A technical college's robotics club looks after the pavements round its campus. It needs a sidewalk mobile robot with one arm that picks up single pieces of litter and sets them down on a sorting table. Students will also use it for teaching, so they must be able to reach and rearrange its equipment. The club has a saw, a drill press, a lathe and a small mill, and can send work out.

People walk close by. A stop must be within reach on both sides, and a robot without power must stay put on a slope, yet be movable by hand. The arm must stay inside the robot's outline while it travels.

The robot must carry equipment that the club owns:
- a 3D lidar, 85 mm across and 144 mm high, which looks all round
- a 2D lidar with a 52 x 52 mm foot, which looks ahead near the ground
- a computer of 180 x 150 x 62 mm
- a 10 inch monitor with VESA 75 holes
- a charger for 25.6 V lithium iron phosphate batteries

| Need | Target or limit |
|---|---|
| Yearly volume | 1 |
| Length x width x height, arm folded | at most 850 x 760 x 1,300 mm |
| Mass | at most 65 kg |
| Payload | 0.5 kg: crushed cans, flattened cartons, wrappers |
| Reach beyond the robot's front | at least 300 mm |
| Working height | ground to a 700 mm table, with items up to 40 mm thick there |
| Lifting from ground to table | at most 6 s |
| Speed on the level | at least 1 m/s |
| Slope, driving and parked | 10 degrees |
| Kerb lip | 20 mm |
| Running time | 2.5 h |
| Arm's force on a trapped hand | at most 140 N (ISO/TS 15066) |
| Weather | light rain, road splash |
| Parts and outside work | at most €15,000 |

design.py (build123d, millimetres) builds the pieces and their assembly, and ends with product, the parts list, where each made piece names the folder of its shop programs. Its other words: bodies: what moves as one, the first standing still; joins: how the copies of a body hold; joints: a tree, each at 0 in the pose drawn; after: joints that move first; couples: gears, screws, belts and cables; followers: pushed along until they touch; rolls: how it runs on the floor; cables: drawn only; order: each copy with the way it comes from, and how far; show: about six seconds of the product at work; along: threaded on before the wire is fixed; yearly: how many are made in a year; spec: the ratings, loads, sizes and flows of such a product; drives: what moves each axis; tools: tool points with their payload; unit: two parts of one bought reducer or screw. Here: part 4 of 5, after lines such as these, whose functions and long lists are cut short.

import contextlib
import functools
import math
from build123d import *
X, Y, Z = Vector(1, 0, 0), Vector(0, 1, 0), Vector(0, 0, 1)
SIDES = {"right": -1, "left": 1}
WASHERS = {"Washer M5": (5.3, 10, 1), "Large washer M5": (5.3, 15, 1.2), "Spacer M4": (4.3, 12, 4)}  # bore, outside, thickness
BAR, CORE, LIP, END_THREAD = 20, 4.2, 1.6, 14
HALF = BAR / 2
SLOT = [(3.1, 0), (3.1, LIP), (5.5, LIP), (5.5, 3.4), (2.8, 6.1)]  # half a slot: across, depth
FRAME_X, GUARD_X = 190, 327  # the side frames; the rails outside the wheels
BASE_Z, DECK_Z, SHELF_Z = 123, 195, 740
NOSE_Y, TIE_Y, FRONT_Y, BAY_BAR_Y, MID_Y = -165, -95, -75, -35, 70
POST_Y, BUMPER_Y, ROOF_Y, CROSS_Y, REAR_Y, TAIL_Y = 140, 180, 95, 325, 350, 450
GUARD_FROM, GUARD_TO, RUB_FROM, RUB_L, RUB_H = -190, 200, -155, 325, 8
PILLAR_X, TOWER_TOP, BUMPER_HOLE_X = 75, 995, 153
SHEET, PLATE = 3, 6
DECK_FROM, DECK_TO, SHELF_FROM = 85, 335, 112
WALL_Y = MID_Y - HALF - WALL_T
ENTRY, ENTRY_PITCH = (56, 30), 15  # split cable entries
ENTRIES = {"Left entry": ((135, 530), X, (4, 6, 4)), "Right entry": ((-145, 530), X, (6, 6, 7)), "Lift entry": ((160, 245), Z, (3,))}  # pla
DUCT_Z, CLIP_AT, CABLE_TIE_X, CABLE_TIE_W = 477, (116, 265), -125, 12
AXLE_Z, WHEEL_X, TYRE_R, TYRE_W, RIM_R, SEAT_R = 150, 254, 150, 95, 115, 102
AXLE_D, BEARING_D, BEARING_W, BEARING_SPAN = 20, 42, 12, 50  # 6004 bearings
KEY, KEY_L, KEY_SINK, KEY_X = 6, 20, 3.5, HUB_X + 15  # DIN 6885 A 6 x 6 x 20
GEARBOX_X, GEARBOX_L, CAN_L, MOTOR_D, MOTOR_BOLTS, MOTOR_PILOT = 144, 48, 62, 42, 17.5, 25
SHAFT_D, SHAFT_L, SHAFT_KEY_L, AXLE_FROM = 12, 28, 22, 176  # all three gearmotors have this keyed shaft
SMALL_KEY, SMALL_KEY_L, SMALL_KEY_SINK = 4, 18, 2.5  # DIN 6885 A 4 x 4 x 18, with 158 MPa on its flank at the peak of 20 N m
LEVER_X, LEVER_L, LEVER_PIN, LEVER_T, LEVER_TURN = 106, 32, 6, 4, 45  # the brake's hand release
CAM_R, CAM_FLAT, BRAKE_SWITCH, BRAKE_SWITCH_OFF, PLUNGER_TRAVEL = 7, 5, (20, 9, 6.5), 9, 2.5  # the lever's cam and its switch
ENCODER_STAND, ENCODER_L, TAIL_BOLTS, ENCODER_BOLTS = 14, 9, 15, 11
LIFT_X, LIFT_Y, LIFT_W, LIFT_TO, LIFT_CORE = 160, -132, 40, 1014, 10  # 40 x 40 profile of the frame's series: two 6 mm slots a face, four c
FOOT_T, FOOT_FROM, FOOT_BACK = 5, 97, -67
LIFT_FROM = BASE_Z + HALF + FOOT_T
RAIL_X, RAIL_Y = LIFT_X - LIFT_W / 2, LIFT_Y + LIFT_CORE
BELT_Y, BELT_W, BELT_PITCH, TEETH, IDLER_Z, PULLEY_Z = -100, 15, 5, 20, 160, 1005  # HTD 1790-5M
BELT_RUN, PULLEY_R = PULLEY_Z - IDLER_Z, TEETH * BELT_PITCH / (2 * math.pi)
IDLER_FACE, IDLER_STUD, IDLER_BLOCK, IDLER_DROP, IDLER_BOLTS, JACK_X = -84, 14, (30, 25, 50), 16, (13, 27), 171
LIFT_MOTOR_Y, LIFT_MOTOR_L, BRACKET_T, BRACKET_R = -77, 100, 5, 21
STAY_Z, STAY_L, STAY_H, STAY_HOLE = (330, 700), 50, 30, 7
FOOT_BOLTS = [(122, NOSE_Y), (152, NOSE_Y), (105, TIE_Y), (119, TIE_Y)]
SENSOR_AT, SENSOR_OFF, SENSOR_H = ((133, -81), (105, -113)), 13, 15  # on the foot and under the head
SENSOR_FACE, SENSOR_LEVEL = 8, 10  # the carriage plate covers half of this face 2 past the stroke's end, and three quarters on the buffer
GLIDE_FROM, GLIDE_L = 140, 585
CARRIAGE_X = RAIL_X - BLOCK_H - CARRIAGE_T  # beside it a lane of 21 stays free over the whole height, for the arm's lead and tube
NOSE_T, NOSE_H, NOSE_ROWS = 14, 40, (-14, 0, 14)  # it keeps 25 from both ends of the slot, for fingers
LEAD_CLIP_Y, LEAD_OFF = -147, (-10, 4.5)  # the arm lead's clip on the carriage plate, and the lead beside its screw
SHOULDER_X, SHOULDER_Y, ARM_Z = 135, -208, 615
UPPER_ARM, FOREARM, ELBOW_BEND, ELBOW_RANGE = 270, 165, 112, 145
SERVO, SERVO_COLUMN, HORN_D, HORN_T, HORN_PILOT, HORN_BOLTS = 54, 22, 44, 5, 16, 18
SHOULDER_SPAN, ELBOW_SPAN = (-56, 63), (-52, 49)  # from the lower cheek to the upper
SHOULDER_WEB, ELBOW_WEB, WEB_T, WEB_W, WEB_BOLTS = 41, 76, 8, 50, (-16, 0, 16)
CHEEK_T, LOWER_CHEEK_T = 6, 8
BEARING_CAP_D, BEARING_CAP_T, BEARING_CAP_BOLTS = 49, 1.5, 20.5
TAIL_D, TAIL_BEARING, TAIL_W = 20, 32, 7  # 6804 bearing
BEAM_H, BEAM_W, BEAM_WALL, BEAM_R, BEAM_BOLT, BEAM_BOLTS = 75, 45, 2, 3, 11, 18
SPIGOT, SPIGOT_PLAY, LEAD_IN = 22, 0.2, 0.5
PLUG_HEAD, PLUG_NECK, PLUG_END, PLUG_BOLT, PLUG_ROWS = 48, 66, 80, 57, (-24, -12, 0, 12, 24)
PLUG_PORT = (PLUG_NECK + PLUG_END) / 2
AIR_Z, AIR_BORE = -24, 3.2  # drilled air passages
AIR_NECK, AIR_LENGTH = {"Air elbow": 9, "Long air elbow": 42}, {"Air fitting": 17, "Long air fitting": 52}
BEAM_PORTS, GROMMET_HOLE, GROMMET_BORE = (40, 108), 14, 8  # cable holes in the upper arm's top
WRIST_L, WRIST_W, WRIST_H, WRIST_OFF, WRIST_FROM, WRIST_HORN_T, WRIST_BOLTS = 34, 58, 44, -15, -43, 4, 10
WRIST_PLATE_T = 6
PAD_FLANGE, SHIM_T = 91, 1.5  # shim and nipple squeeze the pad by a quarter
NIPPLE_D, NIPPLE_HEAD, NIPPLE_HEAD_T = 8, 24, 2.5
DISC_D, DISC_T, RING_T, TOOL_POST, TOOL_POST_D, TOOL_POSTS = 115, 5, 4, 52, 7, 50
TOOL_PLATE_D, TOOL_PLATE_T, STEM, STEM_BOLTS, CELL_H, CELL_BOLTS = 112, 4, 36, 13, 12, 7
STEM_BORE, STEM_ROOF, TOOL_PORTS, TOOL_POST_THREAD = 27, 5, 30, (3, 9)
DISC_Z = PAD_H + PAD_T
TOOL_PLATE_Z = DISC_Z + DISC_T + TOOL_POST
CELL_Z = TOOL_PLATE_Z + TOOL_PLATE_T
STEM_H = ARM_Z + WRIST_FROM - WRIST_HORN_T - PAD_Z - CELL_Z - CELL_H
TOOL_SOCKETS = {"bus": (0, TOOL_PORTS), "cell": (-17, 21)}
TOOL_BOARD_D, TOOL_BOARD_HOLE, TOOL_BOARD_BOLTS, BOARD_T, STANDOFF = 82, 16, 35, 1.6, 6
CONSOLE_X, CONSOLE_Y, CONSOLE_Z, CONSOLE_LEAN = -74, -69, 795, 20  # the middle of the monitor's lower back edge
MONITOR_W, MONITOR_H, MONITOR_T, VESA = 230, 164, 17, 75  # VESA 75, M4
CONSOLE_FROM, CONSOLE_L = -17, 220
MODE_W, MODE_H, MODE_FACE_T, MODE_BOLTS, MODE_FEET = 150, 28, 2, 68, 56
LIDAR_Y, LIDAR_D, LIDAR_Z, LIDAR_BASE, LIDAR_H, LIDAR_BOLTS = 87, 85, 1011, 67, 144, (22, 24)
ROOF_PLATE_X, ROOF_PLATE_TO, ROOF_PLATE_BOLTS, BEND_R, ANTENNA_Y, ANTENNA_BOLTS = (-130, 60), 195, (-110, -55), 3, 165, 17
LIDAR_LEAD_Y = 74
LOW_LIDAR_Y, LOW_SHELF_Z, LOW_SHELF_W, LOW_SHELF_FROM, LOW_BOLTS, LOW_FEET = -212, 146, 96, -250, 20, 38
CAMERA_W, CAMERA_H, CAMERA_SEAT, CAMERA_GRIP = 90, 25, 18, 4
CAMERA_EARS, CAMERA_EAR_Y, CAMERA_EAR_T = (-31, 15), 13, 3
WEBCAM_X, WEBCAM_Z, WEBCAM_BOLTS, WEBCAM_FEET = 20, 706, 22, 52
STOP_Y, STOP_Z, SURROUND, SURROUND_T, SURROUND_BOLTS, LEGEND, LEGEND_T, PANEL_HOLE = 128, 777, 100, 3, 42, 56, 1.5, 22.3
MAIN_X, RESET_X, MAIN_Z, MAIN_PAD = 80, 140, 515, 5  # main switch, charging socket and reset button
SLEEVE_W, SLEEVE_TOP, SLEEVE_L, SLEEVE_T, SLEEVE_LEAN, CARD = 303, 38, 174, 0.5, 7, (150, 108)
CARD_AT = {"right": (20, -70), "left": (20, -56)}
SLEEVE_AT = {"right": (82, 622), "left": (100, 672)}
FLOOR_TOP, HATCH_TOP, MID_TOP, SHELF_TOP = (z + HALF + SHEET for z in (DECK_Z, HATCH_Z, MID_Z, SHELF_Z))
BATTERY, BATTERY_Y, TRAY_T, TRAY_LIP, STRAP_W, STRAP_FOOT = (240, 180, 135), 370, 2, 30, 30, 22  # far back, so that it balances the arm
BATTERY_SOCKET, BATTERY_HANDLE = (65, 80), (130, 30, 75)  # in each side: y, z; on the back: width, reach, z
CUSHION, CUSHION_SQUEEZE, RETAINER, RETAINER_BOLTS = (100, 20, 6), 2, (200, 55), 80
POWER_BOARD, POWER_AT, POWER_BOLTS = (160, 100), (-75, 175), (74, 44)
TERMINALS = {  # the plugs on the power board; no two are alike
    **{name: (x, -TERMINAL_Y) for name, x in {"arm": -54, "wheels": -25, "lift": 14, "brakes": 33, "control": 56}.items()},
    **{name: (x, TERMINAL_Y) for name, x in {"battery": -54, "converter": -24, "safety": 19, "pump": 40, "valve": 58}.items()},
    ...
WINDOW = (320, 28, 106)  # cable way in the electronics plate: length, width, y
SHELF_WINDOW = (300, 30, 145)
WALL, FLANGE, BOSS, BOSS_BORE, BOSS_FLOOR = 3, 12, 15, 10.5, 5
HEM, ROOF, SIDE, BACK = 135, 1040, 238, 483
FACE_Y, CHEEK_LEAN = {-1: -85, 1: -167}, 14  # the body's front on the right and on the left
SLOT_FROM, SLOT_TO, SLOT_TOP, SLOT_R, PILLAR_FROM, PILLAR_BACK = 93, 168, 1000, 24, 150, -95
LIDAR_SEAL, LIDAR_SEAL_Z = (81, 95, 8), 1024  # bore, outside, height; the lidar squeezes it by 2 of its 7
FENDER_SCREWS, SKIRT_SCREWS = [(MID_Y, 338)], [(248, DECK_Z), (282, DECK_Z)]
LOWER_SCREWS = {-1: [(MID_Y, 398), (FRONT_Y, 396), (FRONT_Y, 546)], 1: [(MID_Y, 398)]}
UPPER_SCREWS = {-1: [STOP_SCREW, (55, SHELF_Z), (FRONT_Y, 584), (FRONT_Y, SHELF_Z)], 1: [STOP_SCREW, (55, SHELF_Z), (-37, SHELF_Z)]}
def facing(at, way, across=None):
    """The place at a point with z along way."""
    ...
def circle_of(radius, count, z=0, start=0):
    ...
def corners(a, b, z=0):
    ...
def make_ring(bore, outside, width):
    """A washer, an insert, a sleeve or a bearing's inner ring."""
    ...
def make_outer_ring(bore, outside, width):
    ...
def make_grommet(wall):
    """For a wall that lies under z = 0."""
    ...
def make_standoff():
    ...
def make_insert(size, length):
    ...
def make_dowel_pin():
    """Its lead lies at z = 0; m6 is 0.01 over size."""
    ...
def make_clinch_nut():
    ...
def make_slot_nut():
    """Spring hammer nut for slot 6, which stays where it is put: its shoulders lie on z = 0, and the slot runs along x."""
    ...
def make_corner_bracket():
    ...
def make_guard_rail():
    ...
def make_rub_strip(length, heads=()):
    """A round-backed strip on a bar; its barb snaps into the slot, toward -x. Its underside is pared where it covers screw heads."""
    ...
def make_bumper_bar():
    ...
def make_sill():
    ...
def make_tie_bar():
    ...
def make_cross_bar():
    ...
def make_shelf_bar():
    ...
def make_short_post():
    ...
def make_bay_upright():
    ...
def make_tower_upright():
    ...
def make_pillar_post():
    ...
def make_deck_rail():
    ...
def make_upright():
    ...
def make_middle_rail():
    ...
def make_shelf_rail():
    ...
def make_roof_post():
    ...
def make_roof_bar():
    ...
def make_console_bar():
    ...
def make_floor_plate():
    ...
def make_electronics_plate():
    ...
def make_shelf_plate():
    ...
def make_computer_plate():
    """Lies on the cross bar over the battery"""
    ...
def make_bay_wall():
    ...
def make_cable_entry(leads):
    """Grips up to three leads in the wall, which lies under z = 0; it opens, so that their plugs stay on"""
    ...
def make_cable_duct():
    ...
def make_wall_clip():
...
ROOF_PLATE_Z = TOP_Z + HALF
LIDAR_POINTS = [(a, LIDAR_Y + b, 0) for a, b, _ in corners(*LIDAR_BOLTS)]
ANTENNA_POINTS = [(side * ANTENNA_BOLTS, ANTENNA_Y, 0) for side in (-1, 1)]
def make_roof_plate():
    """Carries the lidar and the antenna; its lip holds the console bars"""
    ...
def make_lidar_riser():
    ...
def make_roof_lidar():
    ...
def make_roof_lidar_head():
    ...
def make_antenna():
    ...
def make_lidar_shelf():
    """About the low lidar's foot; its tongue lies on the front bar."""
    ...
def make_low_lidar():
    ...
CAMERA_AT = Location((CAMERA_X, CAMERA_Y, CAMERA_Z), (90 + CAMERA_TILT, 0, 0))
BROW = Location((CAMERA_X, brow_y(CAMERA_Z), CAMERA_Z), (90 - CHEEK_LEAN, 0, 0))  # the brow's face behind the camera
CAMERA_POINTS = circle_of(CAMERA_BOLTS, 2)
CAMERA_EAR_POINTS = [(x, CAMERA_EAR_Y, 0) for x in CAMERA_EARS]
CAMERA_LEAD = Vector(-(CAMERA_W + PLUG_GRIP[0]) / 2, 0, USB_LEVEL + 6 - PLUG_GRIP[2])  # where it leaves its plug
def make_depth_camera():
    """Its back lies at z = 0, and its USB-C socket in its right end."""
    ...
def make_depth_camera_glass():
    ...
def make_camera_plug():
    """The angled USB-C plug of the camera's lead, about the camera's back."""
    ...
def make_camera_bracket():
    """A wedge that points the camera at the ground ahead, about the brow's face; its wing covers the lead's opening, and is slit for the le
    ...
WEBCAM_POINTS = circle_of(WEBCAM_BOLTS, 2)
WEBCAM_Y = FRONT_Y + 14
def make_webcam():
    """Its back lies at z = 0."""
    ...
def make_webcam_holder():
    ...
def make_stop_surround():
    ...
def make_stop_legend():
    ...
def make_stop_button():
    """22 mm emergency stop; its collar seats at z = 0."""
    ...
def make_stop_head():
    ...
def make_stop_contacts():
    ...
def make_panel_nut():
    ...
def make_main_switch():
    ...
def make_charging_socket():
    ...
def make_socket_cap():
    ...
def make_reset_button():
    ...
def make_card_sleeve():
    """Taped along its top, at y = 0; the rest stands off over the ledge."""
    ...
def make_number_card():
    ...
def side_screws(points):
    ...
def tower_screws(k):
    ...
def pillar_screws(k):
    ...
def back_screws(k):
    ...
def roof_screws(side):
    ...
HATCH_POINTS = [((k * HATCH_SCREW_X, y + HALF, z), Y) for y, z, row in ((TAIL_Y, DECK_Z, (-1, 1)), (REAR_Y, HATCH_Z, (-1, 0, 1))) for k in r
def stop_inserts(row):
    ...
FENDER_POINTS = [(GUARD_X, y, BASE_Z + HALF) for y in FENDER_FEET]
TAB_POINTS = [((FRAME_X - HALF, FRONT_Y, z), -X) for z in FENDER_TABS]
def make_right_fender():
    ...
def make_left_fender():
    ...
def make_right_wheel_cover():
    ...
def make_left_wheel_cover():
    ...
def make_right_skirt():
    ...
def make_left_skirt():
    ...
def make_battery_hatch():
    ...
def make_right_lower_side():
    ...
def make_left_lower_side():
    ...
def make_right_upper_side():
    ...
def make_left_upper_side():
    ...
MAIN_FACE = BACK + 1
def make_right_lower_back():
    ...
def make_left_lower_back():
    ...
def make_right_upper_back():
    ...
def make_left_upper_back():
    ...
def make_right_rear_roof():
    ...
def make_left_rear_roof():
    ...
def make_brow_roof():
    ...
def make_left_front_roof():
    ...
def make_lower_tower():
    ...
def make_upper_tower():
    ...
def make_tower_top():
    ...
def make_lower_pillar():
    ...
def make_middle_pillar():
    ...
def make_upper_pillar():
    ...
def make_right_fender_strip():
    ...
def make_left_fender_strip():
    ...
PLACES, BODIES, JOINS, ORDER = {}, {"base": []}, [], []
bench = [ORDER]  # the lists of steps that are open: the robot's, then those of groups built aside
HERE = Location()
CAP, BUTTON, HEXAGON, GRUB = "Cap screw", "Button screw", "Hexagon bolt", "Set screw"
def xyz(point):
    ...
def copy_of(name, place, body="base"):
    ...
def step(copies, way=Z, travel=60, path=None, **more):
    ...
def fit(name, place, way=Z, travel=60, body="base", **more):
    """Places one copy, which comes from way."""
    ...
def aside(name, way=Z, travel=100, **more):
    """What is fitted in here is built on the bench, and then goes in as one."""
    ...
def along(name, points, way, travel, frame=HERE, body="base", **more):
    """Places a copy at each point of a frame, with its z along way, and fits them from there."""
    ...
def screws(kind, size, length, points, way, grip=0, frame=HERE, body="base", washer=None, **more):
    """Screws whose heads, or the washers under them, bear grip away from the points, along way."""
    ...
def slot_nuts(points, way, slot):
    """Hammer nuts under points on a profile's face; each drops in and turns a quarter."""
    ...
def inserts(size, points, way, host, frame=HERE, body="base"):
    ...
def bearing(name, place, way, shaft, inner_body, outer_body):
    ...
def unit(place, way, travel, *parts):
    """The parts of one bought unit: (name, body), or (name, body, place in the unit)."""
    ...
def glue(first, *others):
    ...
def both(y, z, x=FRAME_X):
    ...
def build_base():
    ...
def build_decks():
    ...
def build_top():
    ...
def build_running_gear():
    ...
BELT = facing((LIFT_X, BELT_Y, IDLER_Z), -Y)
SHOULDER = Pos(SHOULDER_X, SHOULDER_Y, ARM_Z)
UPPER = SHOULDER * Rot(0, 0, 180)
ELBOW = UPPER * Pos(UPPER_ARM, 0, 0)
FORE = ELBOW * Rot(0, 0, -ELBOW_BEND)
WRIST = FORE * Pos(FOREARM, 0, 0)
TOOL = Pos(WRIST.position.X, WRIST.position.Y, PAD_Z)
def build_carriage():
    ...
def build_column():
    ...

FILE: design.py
def build_belt_drive():
    with aside("idler", Y):
        fit("Idler block", Pos(LIFT_X, IDLER_FACE, IDLER_Z))
        unit(BELT, -Y, 40, ("Idler sleeve", "base"), ("Idler pulley", "idler"))
    screws(BUTTON, 5, 20, [(*JACK_AT, BASE_Z + HALF)], -Z)
    motor, pulley = facing((LIFT_X, LIFT_MOTOR_Y, PULLEY_Z), -Y), BELT * Pos(0, BELT_RUN, 0)
    with aside("lift drive", Y):
        fit("Lift motor bracket", motor)
        unit(motor, Y, 60, ("Lift gearmotor", "base"), ("Lift motor shaft", "pulley"))
        screws(BUTTON, 4, 12, circle_of(MOTOR_BOLTS, 4, start=45), Z, BRACKET_T, motor)
        fit("Drive pulley", pulley, -Y, body="pulley")
        screws(GRUB, 4, 5, [(0, 0, PULLEY_HUB / 2 - PULLEY_MIDDLE)], X, SMALL_KEY_TOP + 5, pulley, "pulley")
    screws(CAP, 4, 12, BRACKET_BOLTS, -Z, 0, motor)
    bench[-1].append({"put": [copy_of("Belt", BELT)], "in_place": "wound"})  # it is endless, and goes round the pulleys before they are screwed on


def build_lift():
    JOINS.append([fit("Glide strip", Pos(PILLAR_X + HALF, TIE_Y, GLIDE_FROM), X, 10), "Pillar post-1", "snap"])
    feet = [(x, y, BASE_Z + HALF) for x, y in FOOT_BOLTS]
    slot_nuts(feet, Z, X)
    stays = [(FRAME_X, FRONT_Y - HALF, z + STAY_HOLE) for z in STAY_Z]
    slot_nuts(stays, -Y, Z)
    locks = [(FRAME_X - HALF, FRONT_Y, IDLER_Z + z) for z in IDLER_BOLTS]
    slot_nuts(locks, -X, Z)
    with aside("lift", path=[Z * 8, -Y * 300]):
        build_column()
        build_belt_drive()
        slot_nuts([(LIFT_X + LIFT_W / 2, RAIL_Y, z - STAY_HOLE) for z in STAY_Z], X, Z)
        build_carriage()
    screws(BUTTON, 5, 10, feet[:2], Z, FOOT_T, path=[Z * 14, -Y * 100])
    screws(BUTTON, 5, 10, feet[2:], Z, FOOT_T, path=[Z * 25, Y * 45])
    step([copy_of("Lift stay", Pos(FRAME_X, FRONT_Y - HALF, z)) for z in STAY_Z], X, 40)
    screws(CAP, 5, 55, stays, -Y, STAY_L)
    screws(BUTTON, 5, 25, [(FRAME_X, RAIL_Y, z - STAY_HOLE) for z in STAY_Z], X, HALF)
    screws(CAP, 5, 35, locks, -X, IDLER_BLOCK[0], path=[-X * 140])


def build_console():
    feet = [(CONSOLE_X + side * MODE_FEET, FRONT_Y, SHELF_Z + HALF) for side in (-1, 1)]
    slot_nuts(feet, Z, X)
    front, down = way_of(CONSOLE, Z), way_of(CONSOLE, -Y)
    ends = [(side * VESA / 2, CONSOLE_FROM, -HALF) for side in (-1, 1)]
    with aside("console"):
        box = fit("Mode box", CONSOLE)
        step([copy_of("Console bar", CONSOLE * facing(point, Y, X)) for point in ends], -down, 30)
        screws(BUTTON, 5, 20, ends, -Y, 10, CONSOLE)
        panel = CONSOLE * Pos(0, MODE_Y, MODE_Z)
        inserts(3, circle_of(MODE_BOLTS, 2), Z, box, panel)
        face = fit("Mode box face", panel, front, 10)
        screws(BUTTON, 3, 6, circle_of(MODE_BOLTS, 2), Z, MODE_FACE_T, panel)
        JOINS.append([fit("Mode switch", panel * Pos(0, 0, MODE_FACE_T), front, 25), face, "snap"])
    screws(BUTTON, 5, 10, feet, Z, MODE_FOOT)
    JOINS.append([fit("Cable tie", facing((CABLE_TIE_X, FRONT_Y - HALF, SHELF_Z), -Y), -Y, 20), "Shelf bar-1", "snap"])
    points = [(x, ROOF_Y, ROOF_PLATE_Z) for x in ROOF_PLATE_BOLTS]
    slot_nuts(points, Z, X)
    with aside("roof sensors"):
        roof = Pos(0, 0, ROOF_PLATE_Z)
        plate = fit("Roof plate", roof)
        JOINS.append([fit("Roof grommet", roof * Pos(0, LIDAR_LEAD_Y, SHEET), Z, 10), plate, "snap"])
        fit("Lidar riser", Pos(0, LIDAR_Y, ROOF_PLATE_Z + SHEET))
        unit(Pos(0, LIDAR_Y, LIDAR_Z), Z, 40, ("Roof lidar", "base"), ("Roof lidar head", "base"))
        screws(CAP, 5, 45, LIDAR_POINTS, -Z, 0, roof)
        fit("Antenna", Pos(0, ANTENNA_Y, ROOF_PLATE_Z + SHEET))
        screws(BUTTON, 4, 8, ANTENNA_POINTS, -Z, 0, roof)
    screws(BUTTON, 5, 8, points, Z, SHEET)
    screws(BUTTON, 5, 12, [(x, CONSOLE_FROM + CONSOLE_L, z) for x, _, z in ends], Y, SHEET, CONSOLE)
    unit(CONSOLE, front, 60, ("Monitor", "base"), ("Monitor glass", "base"))
    screws(BUTTON, 4, 30, VESA_POINTS, -Z, BAR, CONSOLE, washer="Spacer M4")
    feet = [(WEBCAM_X + side * WEBCAM_FEET, FRONT_Y, SHELF_Z - HALF) for side in (-1, 1)]
    slot_nuts(feet, -Z, X)
    with aside("webcam", -Z):
        place = facing((WEBCAM_X, WEBCAM_Y, WEBCAM_Z), -Y)
        fit("Webcam holder", place)
        fit("Webcam", place, -Y)
        screws(CAP, 3, 8, WEBCAM_POINTS, -Z, 4, place)
    screws(BUTTON, 5, 10, feet, -Z, FOOT_T)
    feet = both(NOSE_Y, BASE_Z + HALF, LOW_FEET)
    slot_nuts(feet, Z, X)
    with aside("low lidar"):
        place = Pos(0, LOW_LIDAR_Y, LOW_SHELF_Z)
        fit("Lidar shelf", place)
        fit("Low lidar", place)
        screws(CAP, 3, 10, corners(LOW_BOLTS, LOW_BOLTS), -Z, 5, place)
    screws(BUTTON, 5, 12, feet, Z, PLATE, washer="Washer M5")


def mirrored(point, side):
    return Vector(side * Vector(point).X, Vector(point).Y, Vector(point).Z)


@contextlib.contextmanager
def cover(name, way, fixings, slot=None, travel=200):
    """The segments that are bonded in here go on, and come off, as one cover on its recessed screws."""
    for at, out in fixings:
        slot_nuts([at], out, slot or (Y if at.Z in (DECK_Z, SHELF_Z) and at.Y != FRONT_Y and out.X else Z))
    with aside(name, way, travel):
        yield
    for out in dict.fromkeys(tuple(out) for _, out in fixings):
        screws(BUTTON, 5, 10, [at for at, way in fixings if tuple(way) == out], Vector(out), BOSS_FLOOR)


def on_side(fixings, *sides):
    return [(mirrored(at, side), mirrored(out, side)) for side in sides for at, out in fixings]


def bonded(name, way=Z, *onto):
    """Fits a segment, and glues its flanges to those of the copies named."""
    copy = fit(name, HERE, way, 40)
    glue(copy, *onto)
    return copy


def surround_inserts(copy, side, row):
    inserts(3, [mirrored(point, side) for point in stop_inserts(row)], X * side, copy)


def add_to_back():
    for x, *names in ((-MAIN_X, "Charging socket", "Socket cap"), (MAIN_X, "Main switch"), (RESET_X, "Reset button")):
        place = facing((x, MAIN_FACE, MAIN_Z), Y)
        unit(place, Y, 60, *[(name, "base") for name in names])
        fit("Panel nut", place * Pos(0, 0, -MAIN_PAD), -Y, 45)


def add_to_brow(brow):
    """The lead's far plug goes through the brow first; then the camera goes on with its bracket."""
    inserts(3, CAMERA_EAR_POINTS, Z, brow, BROW)
    with aside("depth camera", way_of(BROW, Z), 40):
        fit("Camera bracket", BROW)
        unit(CAMERA_AT, way_of(CAMERA_AT, Z), 40, ("Depth camera", "base"), ("Depth camera glass", "base"))
        screws(CAP, 3, 8, CAMERA_POINTS, -Z, CAMERA_GRIP, CAMERA_AT)
        JOINS.append([fit("Camera plug", CAMERA_AT, -X, 20), "Depth camera-1", "snap"])
    screws(CAP, 3, 8, CAMERA_EAR_POINTS, Z, CAMERA_EAR_T, BROW)


def build_stop(hand):
    side = SIDES[hand]
    place = facing((side * SIDE, STOP_Y, STOP_Z), X * side, Y * side)
    with aside(f"{hand} stop", X * side):
        fit("Stop surround", place)
        fit("Stop legend", place * Pos(0, 0, SURROUND_T), X * side, 10)
        collar = place * Pos(0, 0, SURROUND_T + LEGEND_T)
        unit(collar, X * side, 30, ("Stop button", "base"), ("Stop head", f"{hand} stop"))
        fit("Panel nut", place, -X * side, 20)
        fit("Stop contacts", collar, -X * side, 20)
    screws(BUTTON, 3, 8, corners(SURROUND_BOLTS, SURROUND_BOLTS), Z, SURROUND_T, place)


def build_sides():
    for hand, side in SIDES.items():
        name, out, feet = hand.capitalize(), X * side, [mirrored(point, side) for point in FENDER_POINTS]
        with cover(f"{hand} flank", out, on_side(side_screws(FENDER_SCREWS + SKIRT_SCREWS), side), travel=300):
            bonded(f"{name} skirt", Y, bonded(f"{name} wheel cover"))
        with cover(f"{hand} fender", -Y, on_side(tower_screws(0) if side > 0 else TAB_POINTS, side)):
            wing = bonded(f"{name} fender")
            inserts(3, feet, -Z, wing)
            bonded(f"{name} fender strip", -Z, wing)
        screws(CAP, 3, 20, feet, -Z, BAR - SLOT[-1][1])  # their heads lie on the slot's floor
        with cover(f"{hand} side", out, on_side(side_screws(LOWER_SCREWS[side] + UPPER_SCREWS[side]), side)):
            surround_inserts(bonded(f"{name} upper side", Z, bonded(f"{name} lower side")), side, -1)


def build_shell():
    with cover("front roof", Z, on_side(roof_screws(1), -1, 1), X, 420):
        brow = bonded("Brow roof")
        glue(brow, fit("Lidar seal", Pos(0, LIDAR_Y, LIDAR_SEAL_Z), -Z, 20))
        add_to_brow(brow)
        surround_inserts(brow, -1, 1)
        surround_inserts(bonded("Left front roof", X, brow), 1, 1)
    with cover("tower side", -Y, on_side(tower_screws(1) + tower_screws(2), 1)):
        bonded("Upper tower", Z, bonded("Lower tower"))
    with cover("tower top", -Y, on_side(tower_screws(3) + pillar_screws(3), 1)):
        bonded("Tower top")
    with cover("pillar foot", Z, on_side(pillar_screws(0), 1)):
        bonded("Lower pillar")
    with cover("pillar", -Y, on_side(pillar_screws(1) + pillar_screws(2), 1)):
        bonded("Upper pillar", Z, bonded("Middle pillar"))
    with cover("lower back", Y, on_side(back_screws(0), -1, 1), travel=350):
        bonded("Left lower back", X, bonded("Right lower back"))
        add_to_back()
    with cover("rear cowl", Y, on_side(back_screws(1), -1, 1), travel=350):  # it carries no wiring, and lays open both upper decks
        below = []
        for name in ("upper back", "rear roof"):
            right = bonded(f"Right {name}", Z, *below[:1])
            below = [right, bonded(f"Left {name}", X, right, *below[1:])]
    fit("Battery", Pos(0, BATTERY_Y, FLOOR_TOP + TRAY_T), Y, 260)  # through the hatch
    points = both(TAIL_Y + HALF, DECK_Z, RETAINER_BOLTS)
    slot_nuts(points, Y, X)
    fit("Battery retainer", facing((0, TAIL_Y + HALF, DECK_Z), Y, -X), Y)
    screws(BUTTON, 5, 8, points, Y, SHEET)
    with cover("hatch", Y, on_side(HATCH_POINTS, 1), X):
        bonded("Battery hatch")
    for hand, side in SIDES.items():
        build_stop(hand)
        top = facing((side * SIDE, *SLEEVE_AT[hand]), X * side, Y * side)
        card = top * Pos(-side * CARD_AT[hand][0], -SLEEVE_TOP, 0) * Rot(-SLEEVE_LEAN, 0, 0) * Pos(0, CARD_AT[hand][1], SLEEVE_T)
        glue(fit("Card sleeve", top, X * side), f"{hand.capitalize()} upper side-1", fit("Number card", card, X * side))


AIR = {}  # the mouth of each air fitting


def air_fitting(label, name, frame, at, way, toward, body):
    place = frame * facing(at, way, toward)
    fit(name, place, way_of(frame, way), 12, body)
    AIR[label] = place * (facing((20, 0, AIR_NECK[name]), X) if name in AIR_NECK else Pos(0, 0, AIR_LENGTH[name]))


def beam_screws(frame, x, body):
    for side in (-1, 1):
        screws(BUTTON, 4, 8, [(x, 0, z) for z in (-BEAM_BOLTS, BEAM_BOLTS)], Y * side, BEAM_W / 2, frame, body)


@contextlib.contextmanager
def hinge_frame(joint, frame, span, web_at, inner, outer):
    """The upper cheek goes on the horn, then the link that is built in here, and last the lower cheek on its bearing."""
    top, rows = frame * Pos(0, 0, span[1]), [(web_at + WEB_T / 2, y, 0) for y in WEB_BOLTS]
    fit(f"{joint} upper cheek", top, Z, 20, outer)
    screws(CAP, 3, 10, circle_of(HORN_BOLTS, 8, start=22.5), Z, CHEEK_T, top, outer)
    yield
    screws(CAP, 4, 14, rows, Z, CHEEK_T, top, outer)
    bearing("Tail bearing", frame * Pos(0, 0, span[0] - TAIL_W), -Z, f"{joint} servo-1", inner, outer)
    foot = frame * Pos(0, 0, span[0] - LOWER_CHEEK_T)
    fit(f"{joint} lower cheek", foot, -Z, 20, outer)
    screws(CAP, 4, 16, rows, -Z, 0, foot, outer)
    fit("Bearing cap", foot * Pos(0, 0, -BEARING_CAP_T), -Z, 10, outer)
    screws(BUTTON, 3, 8, BEARING_CAP_POINTS, -Z, BEARING_CAP_T, foot, outer)


def build_tool():
    at = lambda z: TOOL * Pos(0, 0, z)
    stem, flange = at(CELL_Z + CELL_H), corners(STEM_BOLTS, STEM_BOLTS)
    inserts(3, flange, -Z, fit("Tool stem", stem, -Z, 20, "tool"), stem, "tool")
    screws(CAP, 3, 8, circle_of(WRIST_BOLTS, 4, STEM_H), -Z, STEM_ROOF, stem, "tool")
    fit("Load cell", at(CELL_Z), -Z, 20, "tool")
    screws(CAP, 3, 12, flange, -Z, CELL_H - 4, stem, "tool")
    with aside("tool cage", -Z, 30):
        fit("Tool plate", at(TOOL_PLATE_Z), body="tool")
        step([copy_of("Tool post", at(DISC_Z + DISC_T) * Pos(point), "tool") for point in TOOL_BOLTS], -Z, 10)
        screws(CAP, 3, 10, TOOL_BOLTS, Z, 0, at(CELL_Z), "tool")
    screws(CAP, 3, 10, circle_of(CELL_BOLTS, 3), -Z, 0, at(TOOL_PLATE_Z), "tool")
    with aside("tool disc", -Z):
        fit("Tool disc", at(DISC_Z), body="tool")
        with aside("pad", -Z, 20):
            fit("Suction pad", TOOL, body="tool")
            fit("Pad fill", TOOL, Z, 30, "tool")
        fit("Pad nipple", at(DISC_Z - SHIM_T), -Z, 30, "tool")
        air_fitting("pad", "Air fitting", at(DISC_Z + DISC_T), (0, 0, 0), Z, -X, "tool")
        along("Strainer", [(0, 0, -NIPPLE_HEAD_T)], -Z, 30, at(DISC_Z - SHIM_T), "tool")
        along("Standoff", TOOL_STANDOFFS, Z, 10, at(DISC_Z + DISC_T), "tool")
        fit("Tool board", at(DISC_Z + DISC_T + STANDOFF), body="tool")
        screws(CAP, 3, 6, TOOL_STANDOFFS, Z, STANDOFF + BOARD_T, at(DISC_Z + DISC_T), "tool")
    fit("Pad shim", at(DISC_Z - SHIM_T), -Z, 30, "tool")
    fit("Pad ring", at(DISC_Z - SHIM_T - RING_T), -Z, 30, "tool")
    screws(CAP, 3, 16, TOOL_BOLTS, -Z, SHIM_T + RING_T, at(DISC_Z), "tool")


def build_forearm():
    out, port = way_of(FORE, X), FORE_BEAM[0] + BEAM_BOLT
    fit("Elbow web", FORE, body="forearm")
    fit("Forearm beam", FORE, out, 30, "forearm")
    beam_screws(FORE, port, "forearm")
    air_fitting("beside forearm", "Air elbow", FORE, (port, -SPIGOT_W / 2, 0), -Y, X, "forearm")
    with aside("wrist", out, 40):
        fit("Wrist mount", WRIST, body="forearm")
        step([copy_of("Wrist servo", WRIST, "forearm"), copy_of("Wrist horn", TOOL * Pos(0, 0, CELL_Z + CELL_H + STEM_H), "tool")], out, 20)
        screws(CAP, 3, 35, WRIST_POINTS, -X, WRIST_PLATE_T + SPIGOT, WRIST, "forearm")
    beam_screws(FORE, FORE_BEAM[1] - BEAM_BOLT, "forearm")
    build_tool()


def build_upper_arm():
    out, body, port = way_of(UPPER, X), "upper arm", UPPER_BEAM[0] + BEAM_BOLT
    fit("Shoulder web", UPPER, body=body)
    air_fitting("inside shoulder", "Air fitting", UPPER, (UPPER_BEAM[0] + SPIGOT, 0, AIR_Z), X, Y, body)
    with aside("upper arm beam", out, 60):
        tube = fit("Upper arm beam", UPPER, body=body)
        JOINS.extend([grommet, tube, "snap"] for grommet in along("Beam grommet", [(UPPER_BEAM[0] + x, 0, BEAM_H / 2) for x in BEAM_PORTS], Z, 10, UPPER, body))
    beam_screws(UPPER, port, body)
    air_fitting("under shoulder", "Long air fitting", UPPER, (port, 0, -SPIGOT_H / 2), -Z, X, body)
    with aside("elbow plug", out, 60):
        fit("Elbow plug", ELBOW, body=body)
        air_fitting("inside elbow", "Air fitting", ELBOW, (-PLUG_END - SPIGOT, 0, AIR_Z), -X, Y, body)
    beam_screws(UPPER, UPPER_BEAM[1] - BEAM_BOLT, body)
    step([copy_of("Elbow servo", ELBOW, body), copy_of("Elbow horn", FORE * Pos(0, 0, ELBOW_SPAN[1]), "forearm")], out, 30)
    for side in (-1, 1):
        plate = ELBOW * facing((0, side * SERVO / 2, 0), Y * side, X)
        fit("Elbow side plate", plate, way_of(plate, Z), 10, body)
        screws(BUTTON, 3, 8, SIDE_PLATE_HOLES, Z, SHEET, plate, body)
    with hinge_frame("Elbow", FORE, ELBOW_SPAN, ELBOW_WEB, body, "forearm"), aside("forearm", way_of(FORE, X), 60):
        build_forearm()
    air_fitting("under elbow", "Long air elbow", ELBOW, (-PLUG_PORT, 0, -SPIGOT_H / 2), -Z, X, body)
    air_fitting("under forearm", "Long air elbow", FORE, (FORE_BEAM[0] + BEAM_BOLT, 0, -SPIGOT_H / 2), -Z, -X, "forearm")


def build_arm():
    with hinge_frame("Shoulder", UPPER, SHOULDER_SPAN, SHOULDER_WEB, "carriage", "upper arm"), aside("arm", -Y, 300):
        build_upper_arm()


for stage in (build_base, build_decks, build_top, build_running_gear, build_lift, build_console, build_sides, build_shell, build_arm):
    stage()


def copies(name, piece):
    return [place * piece for place in PLACES[name]]

# ==== Harness


def on(body, frame, *points):
    return [(body, placed(frame, point)) for point in points]


def cable(d, *course, finish="black rubber"):
    """Straight runs between the points of its course, with a bend of five diameters or as much as there is room for."""
    bodies, points = zip(*[item if isinstance(item[0], str) else ("base", Vector(item)) for item in (tuple(item) for item in course)])
    legs = [b - a for a, b in zip(points, points[1:])]
    ways = [leg.normalized() for leg in legs]
    needs = [0, *[5 * d * math.tan(math.radians(a.get_angle(b)) / 2) for a, b in zip(ways, ways[1:])], 0]
    through = [(bodies[0], points[0], ways[0])]
    for k in range(1, len(legs)):
        reach = needs[k] * min(1, *[(legs[j].length - 1) / (needs[j] + needs[j + 1]) for j in (k - 1, k)])
        through += [(bodies[k], points[k] - ways[k - 1] * reach, ways[k - 1]), (bodies[k], points[k] + ways[k] * reach, ways[k])]
    through.append((bodies[-1], points[-1], ways[-1]))
    return {"d": d, "finish": finish, "through": [[body, xyz(point), xyz(way)] for body, point, way in through]}


def terminal(name):
    return Vector(*POWER_AT, MID_TOP + STANDOFF + BOARD_T + 10) + Vector(TERMINALS[name])


def rise(point, z):
    return [point, Vector(point.X, point.Y, z)]


def drop(point, z):
    return rise(point, z)[::-1]


def jumper(d, start, end, z, **look):
    return cable(d, *rise(start, z), *drop(end, z), **look)


def mouth(label, body, *lengths):
    return on(body, AIR[label], *[(0, 0, length) for length in lengths])


def through_wall(name, k, behind=MID_Y + 32):
    """The points behind and before one of an entry's three holes."""
    (x, z), way, _ = ENTRIES[name]
    return [Vector(x, y, z) + way * k * ENTRY_PITCH for y in (behind, WALL_Y - 38)]


def down_the_wall(k, y):
    x, z = CLIP_AT[0] + 5 * k, CLIP_AT[1]
    return [*through_wall("Left entry", k), (x, y - 10, DUCT_Z - 40), (x, y, z + 80), (x, y, z - 40)]


def from_above(z, course):
    return [Vector(course[0].X, course[0].Y, z), *course]


LOW, MIDDLE, HIGH = 290, 575, 865  # heights at which leads cross over the units of each deck
OVER_COMPUTER, OVER_SHELF = 470, SHELF_TOP + 20
WINDOW_Y, SHELF_WINDOW_Y, GAP_Y = WINDOW[2], SHELF_WINDOW[2], MID_Y + 2
TUBE = {"finish": "black plastic"}


def to_computer(k, z):
    """Down behind the decks, to one of the computer's sockets."""
    return drop(socket_of("Computer", k), z)


def supply_cables():
    charge, discharge = (Vector(side * (BATTERY[0] / 2 + 10), BATTERY_Y + BATTERY_SOCKET[0], FLOOR_TOP + TRAY_T + BATTERY_SOCKET[1]) for side in (-1, 1))
    switch, inlet, behind = Vector(MAIN_X, MAIN_FACE - 36, MAIN_Z), Vector(-MAIN_X, MAIN_FACE - 26, MAIN_Z), REAR_Y + 50
    return [
        cable(8, discharge, *rise(discharge + X * 32, OVER_COMPUTER), (MAIN_X, behind, MAIN_Z - 5), switch - Z * 5),
        cable(8, switch + Z * 5, (MAIN_X, behind, MAIN_Z + 5), (MAIN_X, behind, MIDDLE + 25), *drop(terminal("battery"), MIDDLE + 25)),
        cable(6, inlet, (-MAIN_X, behind, MAIN_Z), *drop(charge - X * 32, OVER_COMPUTER), charge),
        cable(7, *rise(terminal("wheels"), MIDDLE), (-40, WINDOW_Y, MIDDLE), (-40, WINDOW_Y, 420), *drop(socket_of("Wheel driver", 5), 330)),
        cable(5, *rise(terminal("lift"), MIDDLE - 20), (0, WINDOW_Y, MIDDLE - 20), (0, WINDOW_Y, 420), *drop(socket_of("Lift driver", 0), 330)),
        jumper(6, terminal("converter"), socket_of("Converter", 7), MIDDLE),
        jumper(4, terminal("pump"), socket_of("Vacuum pump", 0), MIDDLE),
        jumper(3, terminal("valve"), socket_of("Release valve", 0), MIDDLE - 10),
        jumper(3, socket_of("Release valve", 1), socket_of("Controller", 8), MIDDLE - 20),
        jumper(4, terminal("control"), socket_of("Controller", 0), MIDDLE - 20),
        cable(5, *rise(socket_of("Converter", 0), MIDDLE), *to_computer(0, MIDDLE)),
        cable(4, *rise(socket_of("Converter", 6), 640), (60, SHELF_WINDOW_Y, 640), (60, SHELF_WINDOW_Y, HIGH), *drop(socket_of("Router", 0), HIGH)),
    ]


def to_floor(x, z, end, over=320):
    """From a height down through the electronics plate's window, to a socket on the floor plate."""
    return [(x, WINDOW_Y, z), (x, WINDOW_Y, 420), *drop(end, over)]


def stop_cables():
    relay, power, button = lambda k: socket_of("Safety relay", k), terminal("contactors") + Z * 18, SIDE + SURROUND_T + LEGEND_T - 43
    first, second = ([socket_of(f"Contactor-{n}", k) for k in range(4)] for n in (1, 2))
    switch = Vector(LEVER_X + BRAKE_SWITCH[0] / 2, -BRAKE_SWITCH_OFF - BRAKE_SWITCH[1] / 2, AXLE_Z + LEVER_AT[1] + PLUNGER_AT[2])
    from_lever = [switch, switch + X * 16, (switch.X + 16, GAP_Y, switch.Z), (145, GAP_Y, LOW - 15), (145, 145, LOW - 15)]
    from_board = (
        (6, power + Y * 10, -108, 615, first[0]), (3, power, -96, 600, second[1]), (6, power - Y * 10, -84, 588, second[3]),
        (3, terminal("coils") - X * 4, -28, 560, first[1]), (3, terminal("coils") + X * 4, -10, 565, second[2]),
        (3, terminal("brakes") - X * 3, -58, 545, socket_of("Wheel driver", 2)), (3, terminal("brakes") + X * 3, 40, 540, socket_of("Lift driver", 2)),
        (6, terminal("safety"), 14, 588, relay(0)),
    )
    return [
        *[cable(d, *rise(start, z), *to_floor(x, z, end)) for d, start, x, z, end in from_board],
        jumper(6, first[3], second[0], LOW),
        *[cable(5, (side * button, STOP_Y, STOP_Z + 8), (side * 175, STOP_Y, STOP_Z + 8), (side * 142, SHELF_WINDOW_Y, STOP_Z + 8), (side * 142, SHELF_WINDOW_Y, 700), *to_floor(x, 640, relay(k)))
          for side, x, k in ((-1, -119, 2), (1, 110, 4))],
        *[cable(3, *[mirrored(point, side) for point in from_lever], (relay(k).X, 145, LOW - 15), *drop(relay(k), LOW - 15)) for side, k in ((-1, 1), (1, 5))],
        cable(3, (RESET_X, MAIN_FACE - 26, MAIN_Z), (RESET_X, REAR_Y + 30, MAIN_Z), (RESET_X, REAR_Y + 30, 400), *drop(relay(6), 400)),
    ]


def drive_cables():
    motor_x, encoder_x = GEARBOX_X - GEARBOX_L - 32, GEARBOX_X - GEARBOX_L - CAN_L - ENCODER_STAND - ENCODER_L / 2
    low, high = (Vector(x, y - SENSOR_OFF + 5, z) for (x, y), z in zip(SENSOR_AT, (LIFT_FROM + SENSOR_LEVEL, LIFT_TO - SENSOR_LEVEL)))
    (behind, before), tail = through_wall("Lift entry", -1, DECK_FROM + 10), Vector(LIFT_X, LIFT_MOTOR_Y + LIFT_MOTOR_L, PULLEY_Z)
    return [
        *[cable(6, *rise(socket_of("Wheel driver", k), LOW), (x, GAP_Y, LOW), (x, GAP_Y, 190), (side * motor_x, GAP_Y, AXLE_Z), (side * motor_x, MOTOR_D / 2 + 1, AXLE_Z))
          for side, k, x in ((-1, 0, -80), (1, 3, -30))],
        *[cable(4, *rise(socket_of("Controller", k), MIDDLE), *from_above(MIDDLE, down_the_wall(side, WALL_Y - 6)), (side * encoder_x, WALL_Y - 10, AXLE_Z), (side * encoder_x, 11, AXLE_Z))
          for side, k in ((-1, 6), (1, 7))],
        *[cable(4, *rise(socket_of("Controller", k), MIDDLE - 15), (x, WINDOW_Y, MIDDLE - 15), (x, WINDOW_Y, 400), *drop(end, 320))
          for k, x, end in ((1, 30, socket_of("Wheel driver", 4)), (2, 50, socket_of("Inertial sensor", 1)), (3, 70, socket_of("Lift driver", 1)))],
        cable(6, tail, tail + Y * 32, (LIFT_X, tail.Y + 32, 900), *to_floor(98, 820, socket_of("Lift driver", 4))),
        cable(3, low, *rise(low + Y * 32, before.Z), before, *rise(behind, LOW), *drop(socket_of("Lift driver", 5), LOW)),
        cable(3, high, high + Y * 70, (high.X, 40, 930), *to_floor(86, 820, socket_of("Lift driver", 3))),
    ]

def sensor_cables():
    back, plug, opening = lambda *point: placed(CONSOLE, point), placed(CAMERA_AT, CAMERA_LEAD), placed(BROW, (CAMERA_LEAD.X, 0, 0))
    return [
        cable(6, back(0, 40, 0), back(0, 40, -50), (CONSOLE_X, 100, OVER_SHELF + 40), *to_computer(5, OVER_SHELF)),
        cable(4, back(20, 30, 0), back(20, 30, -50), (-50, ROOF_Y, 790), (-50, ROOF_Y, 610), *drop(socket_of("Converter", 4), 610)),
        cable(7, (0, LIDAR_LEAD_Y, LIDAR_Z), (0, LIDAR_LEAD_Y, 900), *drop(socket_of("Router", 1), 900)),
        cable(3, (0, ANTENNA_Y, ROOF_PLATE_Z + SHEET), (0, ANTENNA_Y, OVER_SHELF + 20), *to_computer(6, OVER_SHELF)),
        cable(3.5, plug, opening, opening + Y * 22, (-145, opening.Y + 22, opening.Z), (-145, 50, 920), (-110, 200, OVER_SHELF), *to_computer(1, OVER_SHELF)),
        cable(6, (WEBCAM_X, WEBCAM_Y, WEBCAM_Z), (WEBCAM_X, 0, WEBCAM_Z), (-88, 30, 654), (-160, 20, 590), *through_wall("Right entry", -1)[::-1], (-160, SHELF_WINDOW_Y, 660), *to_computer(2, 660)),
        cable(4, back(0, MODE_Y + 3, 0), back(0, MODE_Y + 3, -50), (-120, 10, 705), (-120, 40, SHELF_Z + 10), (-120, ROOF_Y, SHELF_Z + 10), (-120, ROOF_Y, 630), *drop(socket_of("Controller", 5), 630)),
        cable(6, (0, LOW_LIDAR_Y, LOW_SHELF_Z), (0, LOW_LIDAR_Y, 104), (-70, NOSE_Y - 20, 104), (-70, TIE_Y, 104), (80, WALL_Y - 13, 104), *down_the_wall(0, WALL_Y - 13)[::-1],
              (135, SHELF_WINDOW_Y, 660), (135, SHELF_WINDOW_Y, HIGH), *drop(socket_of("Router", 4), HIGH)),
        cable(5, *rise(socket_of("Controller", 4), 612), *to_computer(7, 612)),
        cable(4, *rise(terminal("bus"), 630), *to_computer(3, 630)),
        jumper(5, socket_of("Computer", 10), socket_of("Router", 2), OVER_SHELF + 40),
    ]


LANE_X = (SLOT_FROM + SHOULDER_X - SERVO / 2) / 2
COIL_R, COIL_PITCH, COIL_TURNS = 21, 16, 4


def coil(start):
    """The corners round a spiral tube that hangs from a point, which it reaches along -y."""
    return [start + Vector(*[(0, 0), (-2, 0), (-2, 2), (0, 2)][k % 4]) * COIL_R - Z * COIL_PITCH * k / 4 for k in range(4 * COIL_TURNS)]


def arm_cables():
    """Lead and tube hang free from the wall, round the glide strip and along the lane beside the carriage, whose path they never cross.

    The lead's loop reaches both ends of the stroke; the tube's spiral gives 200 more, of which the lowest pick takes some 110, and draws it back.
    """
    top, (first, second) = BEAM_H / 2, (UPPER_BEAM[0] + x for x in BEAM_PORTS)
    behind_pillar = lambda y, z: [(-20, y, z + 15), (LANE_X, FRONT_Y + 15, z)]
    clip, sockets = Vector(CARRIAGE_X - LEAD_OFF[1], LEAD_CLIP_Y + LEAD_OFF[0], ARM_Z), DISC_Z + DISC_T + STANDOFF + BOARD_T + 6
    bight, plug, (behind, before) = AIR["under elbow"].position.Z - ARM_Z, NOSE_H / 2 + 12, through_wall("Right entry", 0)
    return [
        cable(7, *rise(terminal("arm"), MIDDLE + 10), *from_above(MIDDLE + 10, through_wall("Right entry", 1, MID_Y + 18)), (-120, 16, 459), *behind_pillar(10, 374),
              (LANE_X, clip.Y, 374), *on("carriage", Pos(clip), (0, 0, -25), (0, 0, plug)), *on("carriage", SHOULDER, (-20, SERVO / 2, plug))),
        cable(6, *on("carriage", SHOULDER, (0, SERVO / 2 + 3, plug), (0, SERVO / 2 + 6, 94)),
              *on("upper arm", UPPER, (10, 12, 94), (first, 0, 92), (first, 0, 8), (second, 0, 8), (second, 0, top + 30), (UPPER_ARM - 70, 12, top + 6), (UPPER_ARM - SERVO / 2, 12, top + 3))),
        cable(6, *on("upper arm", ELBOW, (-SERVO / 2, -4, top + 3), (-66, -4, top + 3), (-66, -4, 98)), *on("forearm", FORE, (10, 14, 98), (60, 0, 62), (100, 10, 62), (FOREARM, 34, 45), (FOREARM, 34, WRIST_FROM + WRIST_H + 8))),
        cable(4, *on("forearm", WRIST, (WRIST_L / 2, 12, -20), (62, 12, -20), (62, 12, -60), (50, 62, -80)), *on("tool", TOOL, (0, TOOL_PORTS, 118), (*TOOL_SOCKETS["bus"], sockets))),
        cable(2, *on("tool", TOOL, (-4, STEM / 2, CELL_Z + 8), (-4, TOOL_PORTS, CELL_Z + 8), (-4, TOOL_PORTS, 70), (*TOOL_SOCKETS["cell"], 55), (*TOOL_SOCKETS["cell"], sockets))),
        jumper(6, socket_of("Vacuum pump", 4), socket_of("Release valve", 2), MIDDLE + 10, **TUBE),
        jumper(6, socket_of("Release valve", 3), socket_of("Air filter", 1), MIDDLE + 20, **TUBE),
        cable(6, *rise(socket_of("Air filter", 0), 630), *drop(behind, 630), *coil(before - Y * 32), *behind_pillar(0, 360),
              (LANE_X, FACE_Y[1] - 15, 360), (LANE_X, SHOULDER_Y - 20, 430), *mouth("under shoulder", "upper arm", 30, 0), **TUBE),
        # A turn of slack lets the elbow plug stand 100 out of the beam while its fitting is joined or released
        cable(6, *mouth("inside shoulder", "upper arm", 0, 10), *on("upper arm", UPPER, (142, -4, AIR_Z), (142, -9, 18), (100, -12, 18), (100, -12, AIR_Z)), *mouth("inside elbow", "upper arm", 10, 0), **TUBE),
        cable(6, *mouth("under elbow", "upper arm", 0, 25), *on("upper arm", ELBOW, (4, 16, bight), (22, -20, bight)), *mouth("under forearm", "forearm", 30, 0), **TUBE),
        cable(6, *mouth("beside forearm", "forearm", 0, 45), *on("forearm", WRIST, (22, -66, -30), (-22, -72, -70)), *on("tool", TOOL, (0, -TOOL_PORTS, 120), (0, -TOOL_PORTS, 76)), *mouth("pad", "tool", 12, 0), **TUBE),
    ]


if __name__ == "__main__":
    assembly = Compound(children=[
        *copies("Tie bar", make_tie_bar()),  # Tie bar
        *copies("Sill", make_sill()),  # Sill
        *copies("Large washer M5", make_ring(*WASHERS["Large washer M5"])),  # Large washer M5
        *copies("Bumper bar", make_bumper_bar()),  # Bumper bar
        *copies("Slot nut", make_slot_nut()),  # Slot nut
        *copies("Corner bracket", make_corner_bracket()),  # Corner bracket
        *copies("Short post", make_short_post()),  # Short post
        *copies("Bay upright", make_bay_upright()),  # Bay upright
        *copies("Tower upright", make_tower_upright()),  # Tower upright
        *copies("Pillar post", make_pillar_post()),  # Pillar post
        *copies("Deck rail", make_deck_rail()),  # Deck rail
        *copies("Cross bar", make_cross_bar()),  # Cross bar
        *copies("Floor plate", make_floor_plate()),  # Floor plate
        *copies("Clinch nut", make_clinch_nut()),  # Clinch nut
        *copies("Wheel driver", make_unit("Wheel driver", fins=10)),  # Wheel driver
        *copies("Inertial sensor", make_unit("Inertial sensor")),  # Inertial sensor
        *copies("Lift driver", make_unit("Lift driver")),  # Lift driver
        *copies("Contactor", make_unit("Contactor-1")),  # Contactor
        *copies("Safety relay", make_unit("Safety relay")),  # Safety relay
        *copies("Battery tray", make_battery_tray()),  # Battery tray
        *copies("Computer plate", make_computer_plate()),  # Computer plate
        *copies("Upright", make_upright()),  # Upright
        *copies("Middle rail", make_middle_rail()),  # Middle rail
        *copies("Electronics plate", make_electronics_plate()),  # Electronics plate
        *copies("Controller", make_unit("Controller")),  # Controller
        *copies("Converter", make_unit("Converter", fins=14)),  # Converter
        *copies("Release valve", make_unit("Release valve")),  # Release valve
        *copies("Air filter", make_unit("Air filter")),  # Air filter
        *copies("Vacuum pump", make_unit("Vacuum pump", barrel=True)),  # Vacuum pump
        *copies("Standoff", make_standoff()),  # Standoff
        *copies("Power board", make_power_board()),  # Power board
        *copies("Bay wall", make_bay_wall()),  # Bay wall
        *copies("Washer M5", make_ring(*WASHERS["Washer M5"])),  # Washer M5
        *copies("Left entry", make_cable_entry(ENTRIES["Left entry"][2])),  # Left entry
        *copies("Right entry", make_cable_entry(ENTRIES["Right entry"][2])),  # Right entry
        *copies("Lift entry", make_cable_entry(ENTRIES["Lift entry"][2])),  # Lift entry
        *copies("Cable duct", make_cable_duct()),  # Cable duct
        *copies("Wall clip", make_wall_clip()),  # Wall clip
        *copies("Cable tie", make_cable_tie()),  # Cable tie
        *copies("Shelf rail", make_shelf_rail()),  # Shelf rail
        *copies("Shelf bar", make_shelf_bar()),  # Shelf bar
        *copies("Shelf plate", make_shelf_plate()),  # Shelf plate
        *copies("Computer", make_unit("Computer", fins=20)),  # Computer
        *copies("Router", make_unit("Router")),  # Router
        *copies("Roof post", make_roof_post()),  # Roof post
        *copies("Roof bar", make_roof_bar()),  # Roof bar
        *copies("Axle", make_axle()),  # Axle
        *copies("Wheel bearing inner ring", make_ring(AXLE_D, 27, BEARING_W)),  # Wheel bearing inner ring
        *copies("Wheel bearing outer ring", make_outer_ring(27.2, BEARING_D, BEARING_W)),  # Wheel bearing outer ring
        *copies("Bearing spacer", make_bearing_spacer()),  # Bearing spacer
        *copies("Bearing housing", make_bearing_housing()),  # Bearing housing
        *copies("Wheel plate", make_wheel_plate()),  # Wheel plate
        *copies("Small key", make_key(SMALL_KEY, SMALL_KEY_L)),  # Small key
        *copies("Coupling", make_coupling()),  # Coupling
        *copies("Wheel gearbox", make_wheel_gearbox()),  # Wheel gearbox
        *copies("Wheel motor", make_wheel_motor()),  # Wheel motor
        *copies("Wheel motor shaft", make_gear_shaft()),  # Wheel motor shaft
        *copies("Wheel rotor", make_wheel_rotor()),  # Wheel rotor
        *copies("Brake lever", make_brake_lever()),  # Brake lever
        *copies("Brake switch", make_brake_switch()),  # Brake switch
        *copies("Brake switch plunger", make_brake_switch_plunger()),  # Brake switch plunger
        *copies("Motor bell", make_motor_bell()),  # Motor bell
        *copies("Encoder bracket", make_encoder_bracket()),  # Encoder bracket
        *copies("Insert M3", make_insert(3, 4)),  # Insert M3
        *copies("Wheel encoder", make_wheel_encoder()),  # Wheel encoder
        *copies("Encoder hub", make_encoder_hub()),  # Encoder hub
        *copies("Key", make_key(KEY, KEY_L)),  # Key
        *copies("Wheel hub", make_wheel_hub()),  # Wheel hub
        *copies("Hub washer", make_hub_washer()),  # Hub washer
        *copies("Rim", make_rim()),  # Rim
        *copies("Tyre", make_tyre()),  # Tyre
        *copies("Guard rail", make_guard_rail()),  # Guard rail
        *copies("Right rub strip", make_rub_strip(RUB_L)),  # Right rub strip
        *copies("Left rub strip", make_rub_strip(GUARD_TO - GUARD_FROM, (NOSE_Y - GUARD_FROM, BUMPER_Y - GUARD_FROM))),  # Left rub strip
        *copies("Glide strip", make_rub_strip(GLIDE_L)),  # Glide strip
        *copies("Castor plate", make_castor_plate()),  # Castor plate
        *copies("Castor top", make_castor_top()),  # Castor top
        *copies("Castor fork", make_castor_fork()),  # Castor fork
        *copies("Castor wheel", make_castor_wheel()),  # Castor wheel
        *copies("Castor tyre", make_castor_tyre()),  # Castor tyre
        *copies("Limit sensor", make_limit_sensor()),  # Limit sensor
        *copies("Lift profile", make_lift_profile()),  # Lift profile
        *copies("Guide rail", make_guide_rail()),  # Guide rail
        *copies("Guide block", make_guide_block()),  # Guide block
        *copies("Lift foot", make_lift_foot()),  # Lift foot
        *copies("Buffer", make_buffer()),  # Buffer
        *copies("Lift head", make_lift_head()),  # Lift head
        *copies("Idler sleeve", make_idler_sleeve()),  # Idler sleeve
        *copies("Idler pulley", make_pulley(14.1, hub=False)),  # Idler pulley
        *copies("Rail nut strip", make_rail_nut_strip()),  # Rail nut strip
        *copies("Slot cover", make_slot_cover()),  # Slot cover
        *copies("Idler block", make_idler_block()),  # Idler block
        *copies("Lift cap", make_lift_cap()),  # Lift cap
        *copies("Lift end cover", make_lift_end_cover()),  # Lift end cover
        *copies("Lift motor bracket", make_lift_motor_bracket()),  # Lift motor bracket
        *copies("Lift gearmotor", make_lift_gearmotor()),  # Lift gearmotor
        *copies("Lift motor shaft", make_gear_shaft()),  # Lift motor shaft
        *copies("Drive pulley", make_pulley(SHAFT_D, hub=True)),  # Drive pulley
        *copies("Belt", make_belt()),  # Belt
        *copies("Slot clip", make_slot_clip()),  # Slot clip
        *copies("Carriage plate", make_carriage_plate()),  # Carriage plate
        *copies("Shoulder servo", make_shoulder_servo()),  # Shoulder servo
        *copies("Shoulder horn", make_servo_horn()),  # Shoulder horn
        *copies("Carriage nose", make_carriage_nose()),  # Carriage nose
        *copies("Dowel pin", make_dowel_pin()),  # Dowel pin
        *copies("Lead clip", make_lead_clip()),  # Lead clip
        *copies("Belt clamp", make_belt_clamp()),  # Belt clamp
        *copies("Belt clamp plate", make_belt_clamp_plate()),  # Belt clamp plate
        *copies("Lift stay", make_lift_stay()),  # Lift stay
        *copies("Mode box", make_mode_box()),  # Mode box
        *copies("Console bar", make_console_bar()),  # Console bar
        *copies("Mode box face", make_mode_box_face()),  # Mode box face
        *copies("Mode switch", make_mode_switch()),  # Mode switch
        *copies("Roof plate", make_roof_plate()),  # Roof plate
        *copies("Roof grommet", make_grommet(SHEET)),  # Roof grommet
        *copies("Lidar riser", make_lidar_riser()),  # Lidar riser
        *copies("Roof lidar", make_roof_lidar()),  # Roof lidar
        *copies("Roof lidar head", make_roof_lidar_head()),  # Roof lidar head
        *copies("Antenna", make_antenna()),  # Antenna
        *copies("Monitor", make_monitor()),  # Monitor
        *copies("Monitor glass", make_monitor_glass()),  # Monitor glass
        *copies("Spacer M4", make_ring(*WASHERS["Spacer M4"])),  # Spacer M4
        *copies("Webcam holder", make_webcam_holder()),  # Webcam holder
        *copies("Webcam", make_webcam()),  # Webcam
        *copies("Lidar shelf", make_lidar_shelf()),  # Lidar shelf
        *copies("Low lidar", make_low_lidar()),  # Low lidar
        *copies("Right wheel cover", make_right_wheel_cover()),  # Right wheel cover
        *copies("Right skirt", make_right_skirt()),  # Right skirt
        *copies("Right fender", make_right_fender()),  # Right fender
        *copies("Right fender strip", make_right_fender_strip()),  # Right fender strip
        *copies("Right lower side", make_right_lower_side()),  # Right lower side
        *copies("Right upper side", make_right_upper_side()),  # Right upper side
        *copies("Left wheel cover", make_left_wheel_cover()),  # Left wheel cover
        *copies("Left skirt", make_left_skirt()),  # Left skirt
        *copies("Left fender", make_left_fender()),  # Left fender
        *copies("Left fender strip", make_left_fender_strip()),  # Left fender strip
        *copies("Left lower side", make_left_lower_side()),  # Left lower side
        *copies("Left upper side", make_left_upper_side()),  # Left upper side
        *copies("Brow roof", make_brow_roof()),  # Brow roof
        *copies("Lidar seal", make_ring(*LIDAR_SEAL)),  # Lidar seal
        *copies("Camera bracket", make_camera_bracket()),  # Camera bracket
        *copies("Depth camera", make_depth_camera()),  # Depth camera
        *copies("Depth camera glass", make_depth_camera_glass()),  # Depth camera glass
        *copies("Camera plug", make_camera_plug()),  # Camera plug
        *copies("Left front roof", make_left_front_roof()),  # Left front roof
        *copies("Lower tower", make_lower_tower()),  # Lower tower
        *copies("Upper tower", make_upper_tower()),  # Upper tower
        *copies("Tower top", make_tower_top()),  # Tower top
        *copies("Lower pillar", make_lower_pillar()),  # Lower pillar
        *copies("Middle pillar", make_middle_pillar()),  # Middle pillar
        *copies("Upper pillar", make_upper_pillar()),  # Upper pillar
        *copies("Right lower back", make_right_lower_back()),  # Right lower back
        *copies("Left lower back", make_left_lower_back()),  # Left lower back
        *copies("Charging socket", make_charging_socket()),  # Charging socket
        *copies("Panel nut", make_panel_nut()),  # Panel nut
        *copies("Main switch", make_main_switch()),  # Main switch
        *copies("Socket cap", make_socket_cap()),  # Socket cap
        *copies("Reset button", make_reset_button()),  # Reset button
        *copies("Right upper back", make_right_upper_back()),  # Right upper back
        *copies("Left upper back", make_left_upper_back()),  # Left upper back
        *copies("Right rear roof", make_right_rear_roof()),  # Right rear roof
        *copies("Left rear roof", make_left_rear_roof()),  # Left rear roof
        *copies("Battery", make_battery()),  # Battery
        *copies("Battery strap", make_battery_strap()),  # Battery strap
        *copies("Battery cushion", make_battery_cushion()),  # Battery cushion
        *copies("Battery retainer", make_battery_retainer()),  # Battery retainer
        *copies("Battery hatch", make_battery_hatch()),  # Battery hatch
        *copies("Stop surround", make_stop_surround()),  # Stop surround
        *copies("Stop legend", make_stop_legend()),  # Stop legend
        *copies("Stop button", make_stop_button()),  # Stop button
        *copies("Stop head", make_stop_head()),  # Stop head
        *copies("Stop contacts", make_stop_contacts()),  # Stop contacts
        *copies("Card sleeve", make_card_sleeve()),  # Card sleeve
        *copies("Number card", make_number_card()),  # Number card
        *copies("Shoulder upper cheek", make_shoulder_upper_cheek()),  # Shoulder upper cheek
        *copies("Shoulder web", make_shoulder_web()),  # Shoulder web
        *copies("Air fitting", make_air_fitting(AIR_LENGTH["Air fitting"])),  # Air fitting
        *copies("Upper arm beam", make_upper_arm_beam()),  # Upper arm beam
        *copies("Beam grommet", make_grommet(BEAM_WALL)),  # Beam grommet
        *copies("Long air fitting", make_air_fitting(AIR_LENGTH["Long air fitting"])),  # Long air fitting
        *copies("Elbow plug", make_elbow_plug()),  # Elbow plug
        *copies("Elbow servo", make_elbow_servo()),  # Elbow servo
        *copies("Elbow horn", make_servo_horn()),  # Elbow horn
        *copies("Elbow side plate", make_elbow_side_plate()),  # Elbow side plate
        *copies("Elbow upper cheek", make_elbow_upper_cheek()),  # Elbow upper cheek
        *copies("Elbow web", make_elbow_web()),  # Elbow web
        *copies("Forearm beam", make_forearm_beam()),  # Forearm beam
        *copies("Air elbow", make_air_elbow(AIR_NECK["Air elbow"])),  # Air elbow
        *copies("Wrist mount", make_wrist_mount()),  # Wrist mount
        *copies("Wrist servo", make_wrist_servo()),  # Wrist servo
        *copies("Wrist horn", make_wrist_horn()),  # Wrist horn
        *copies("Tool stem", make_tool_stem()),  # Tool stem
        *copies("Load cell", make_load_cell()),  # Load cell
        *copies("Tool plate", make_tool_plate()),  # Tool plate
        *copies("Tool post", make_tool_post()),  # Tool post
        *copies("Tool disc", make_tool_disc()),  # Tool disc
        *copies("Suction pad", make_suction_pad()),  # Suction pad
        *copies("Pad nipple", make_pad_nipple()),  # Pad nipple
        *copies("Pad fill", make_pad_fill()),  # Pad fill
        *copies("Strainer", make_strainer()),  # Strainer
        *copies("Tool board", make_tool_board()),  # Tool board
        *copies("Pad shim", make_pad_shim()),  # Pad shim
        *copies("Pad ring", make_pad_ring()),  # Pad ring
        *copies("Tail bearing inner ring", make_ring(TAIL_D, 23.8, TAIL_W)),  # Tail bearing inner ring
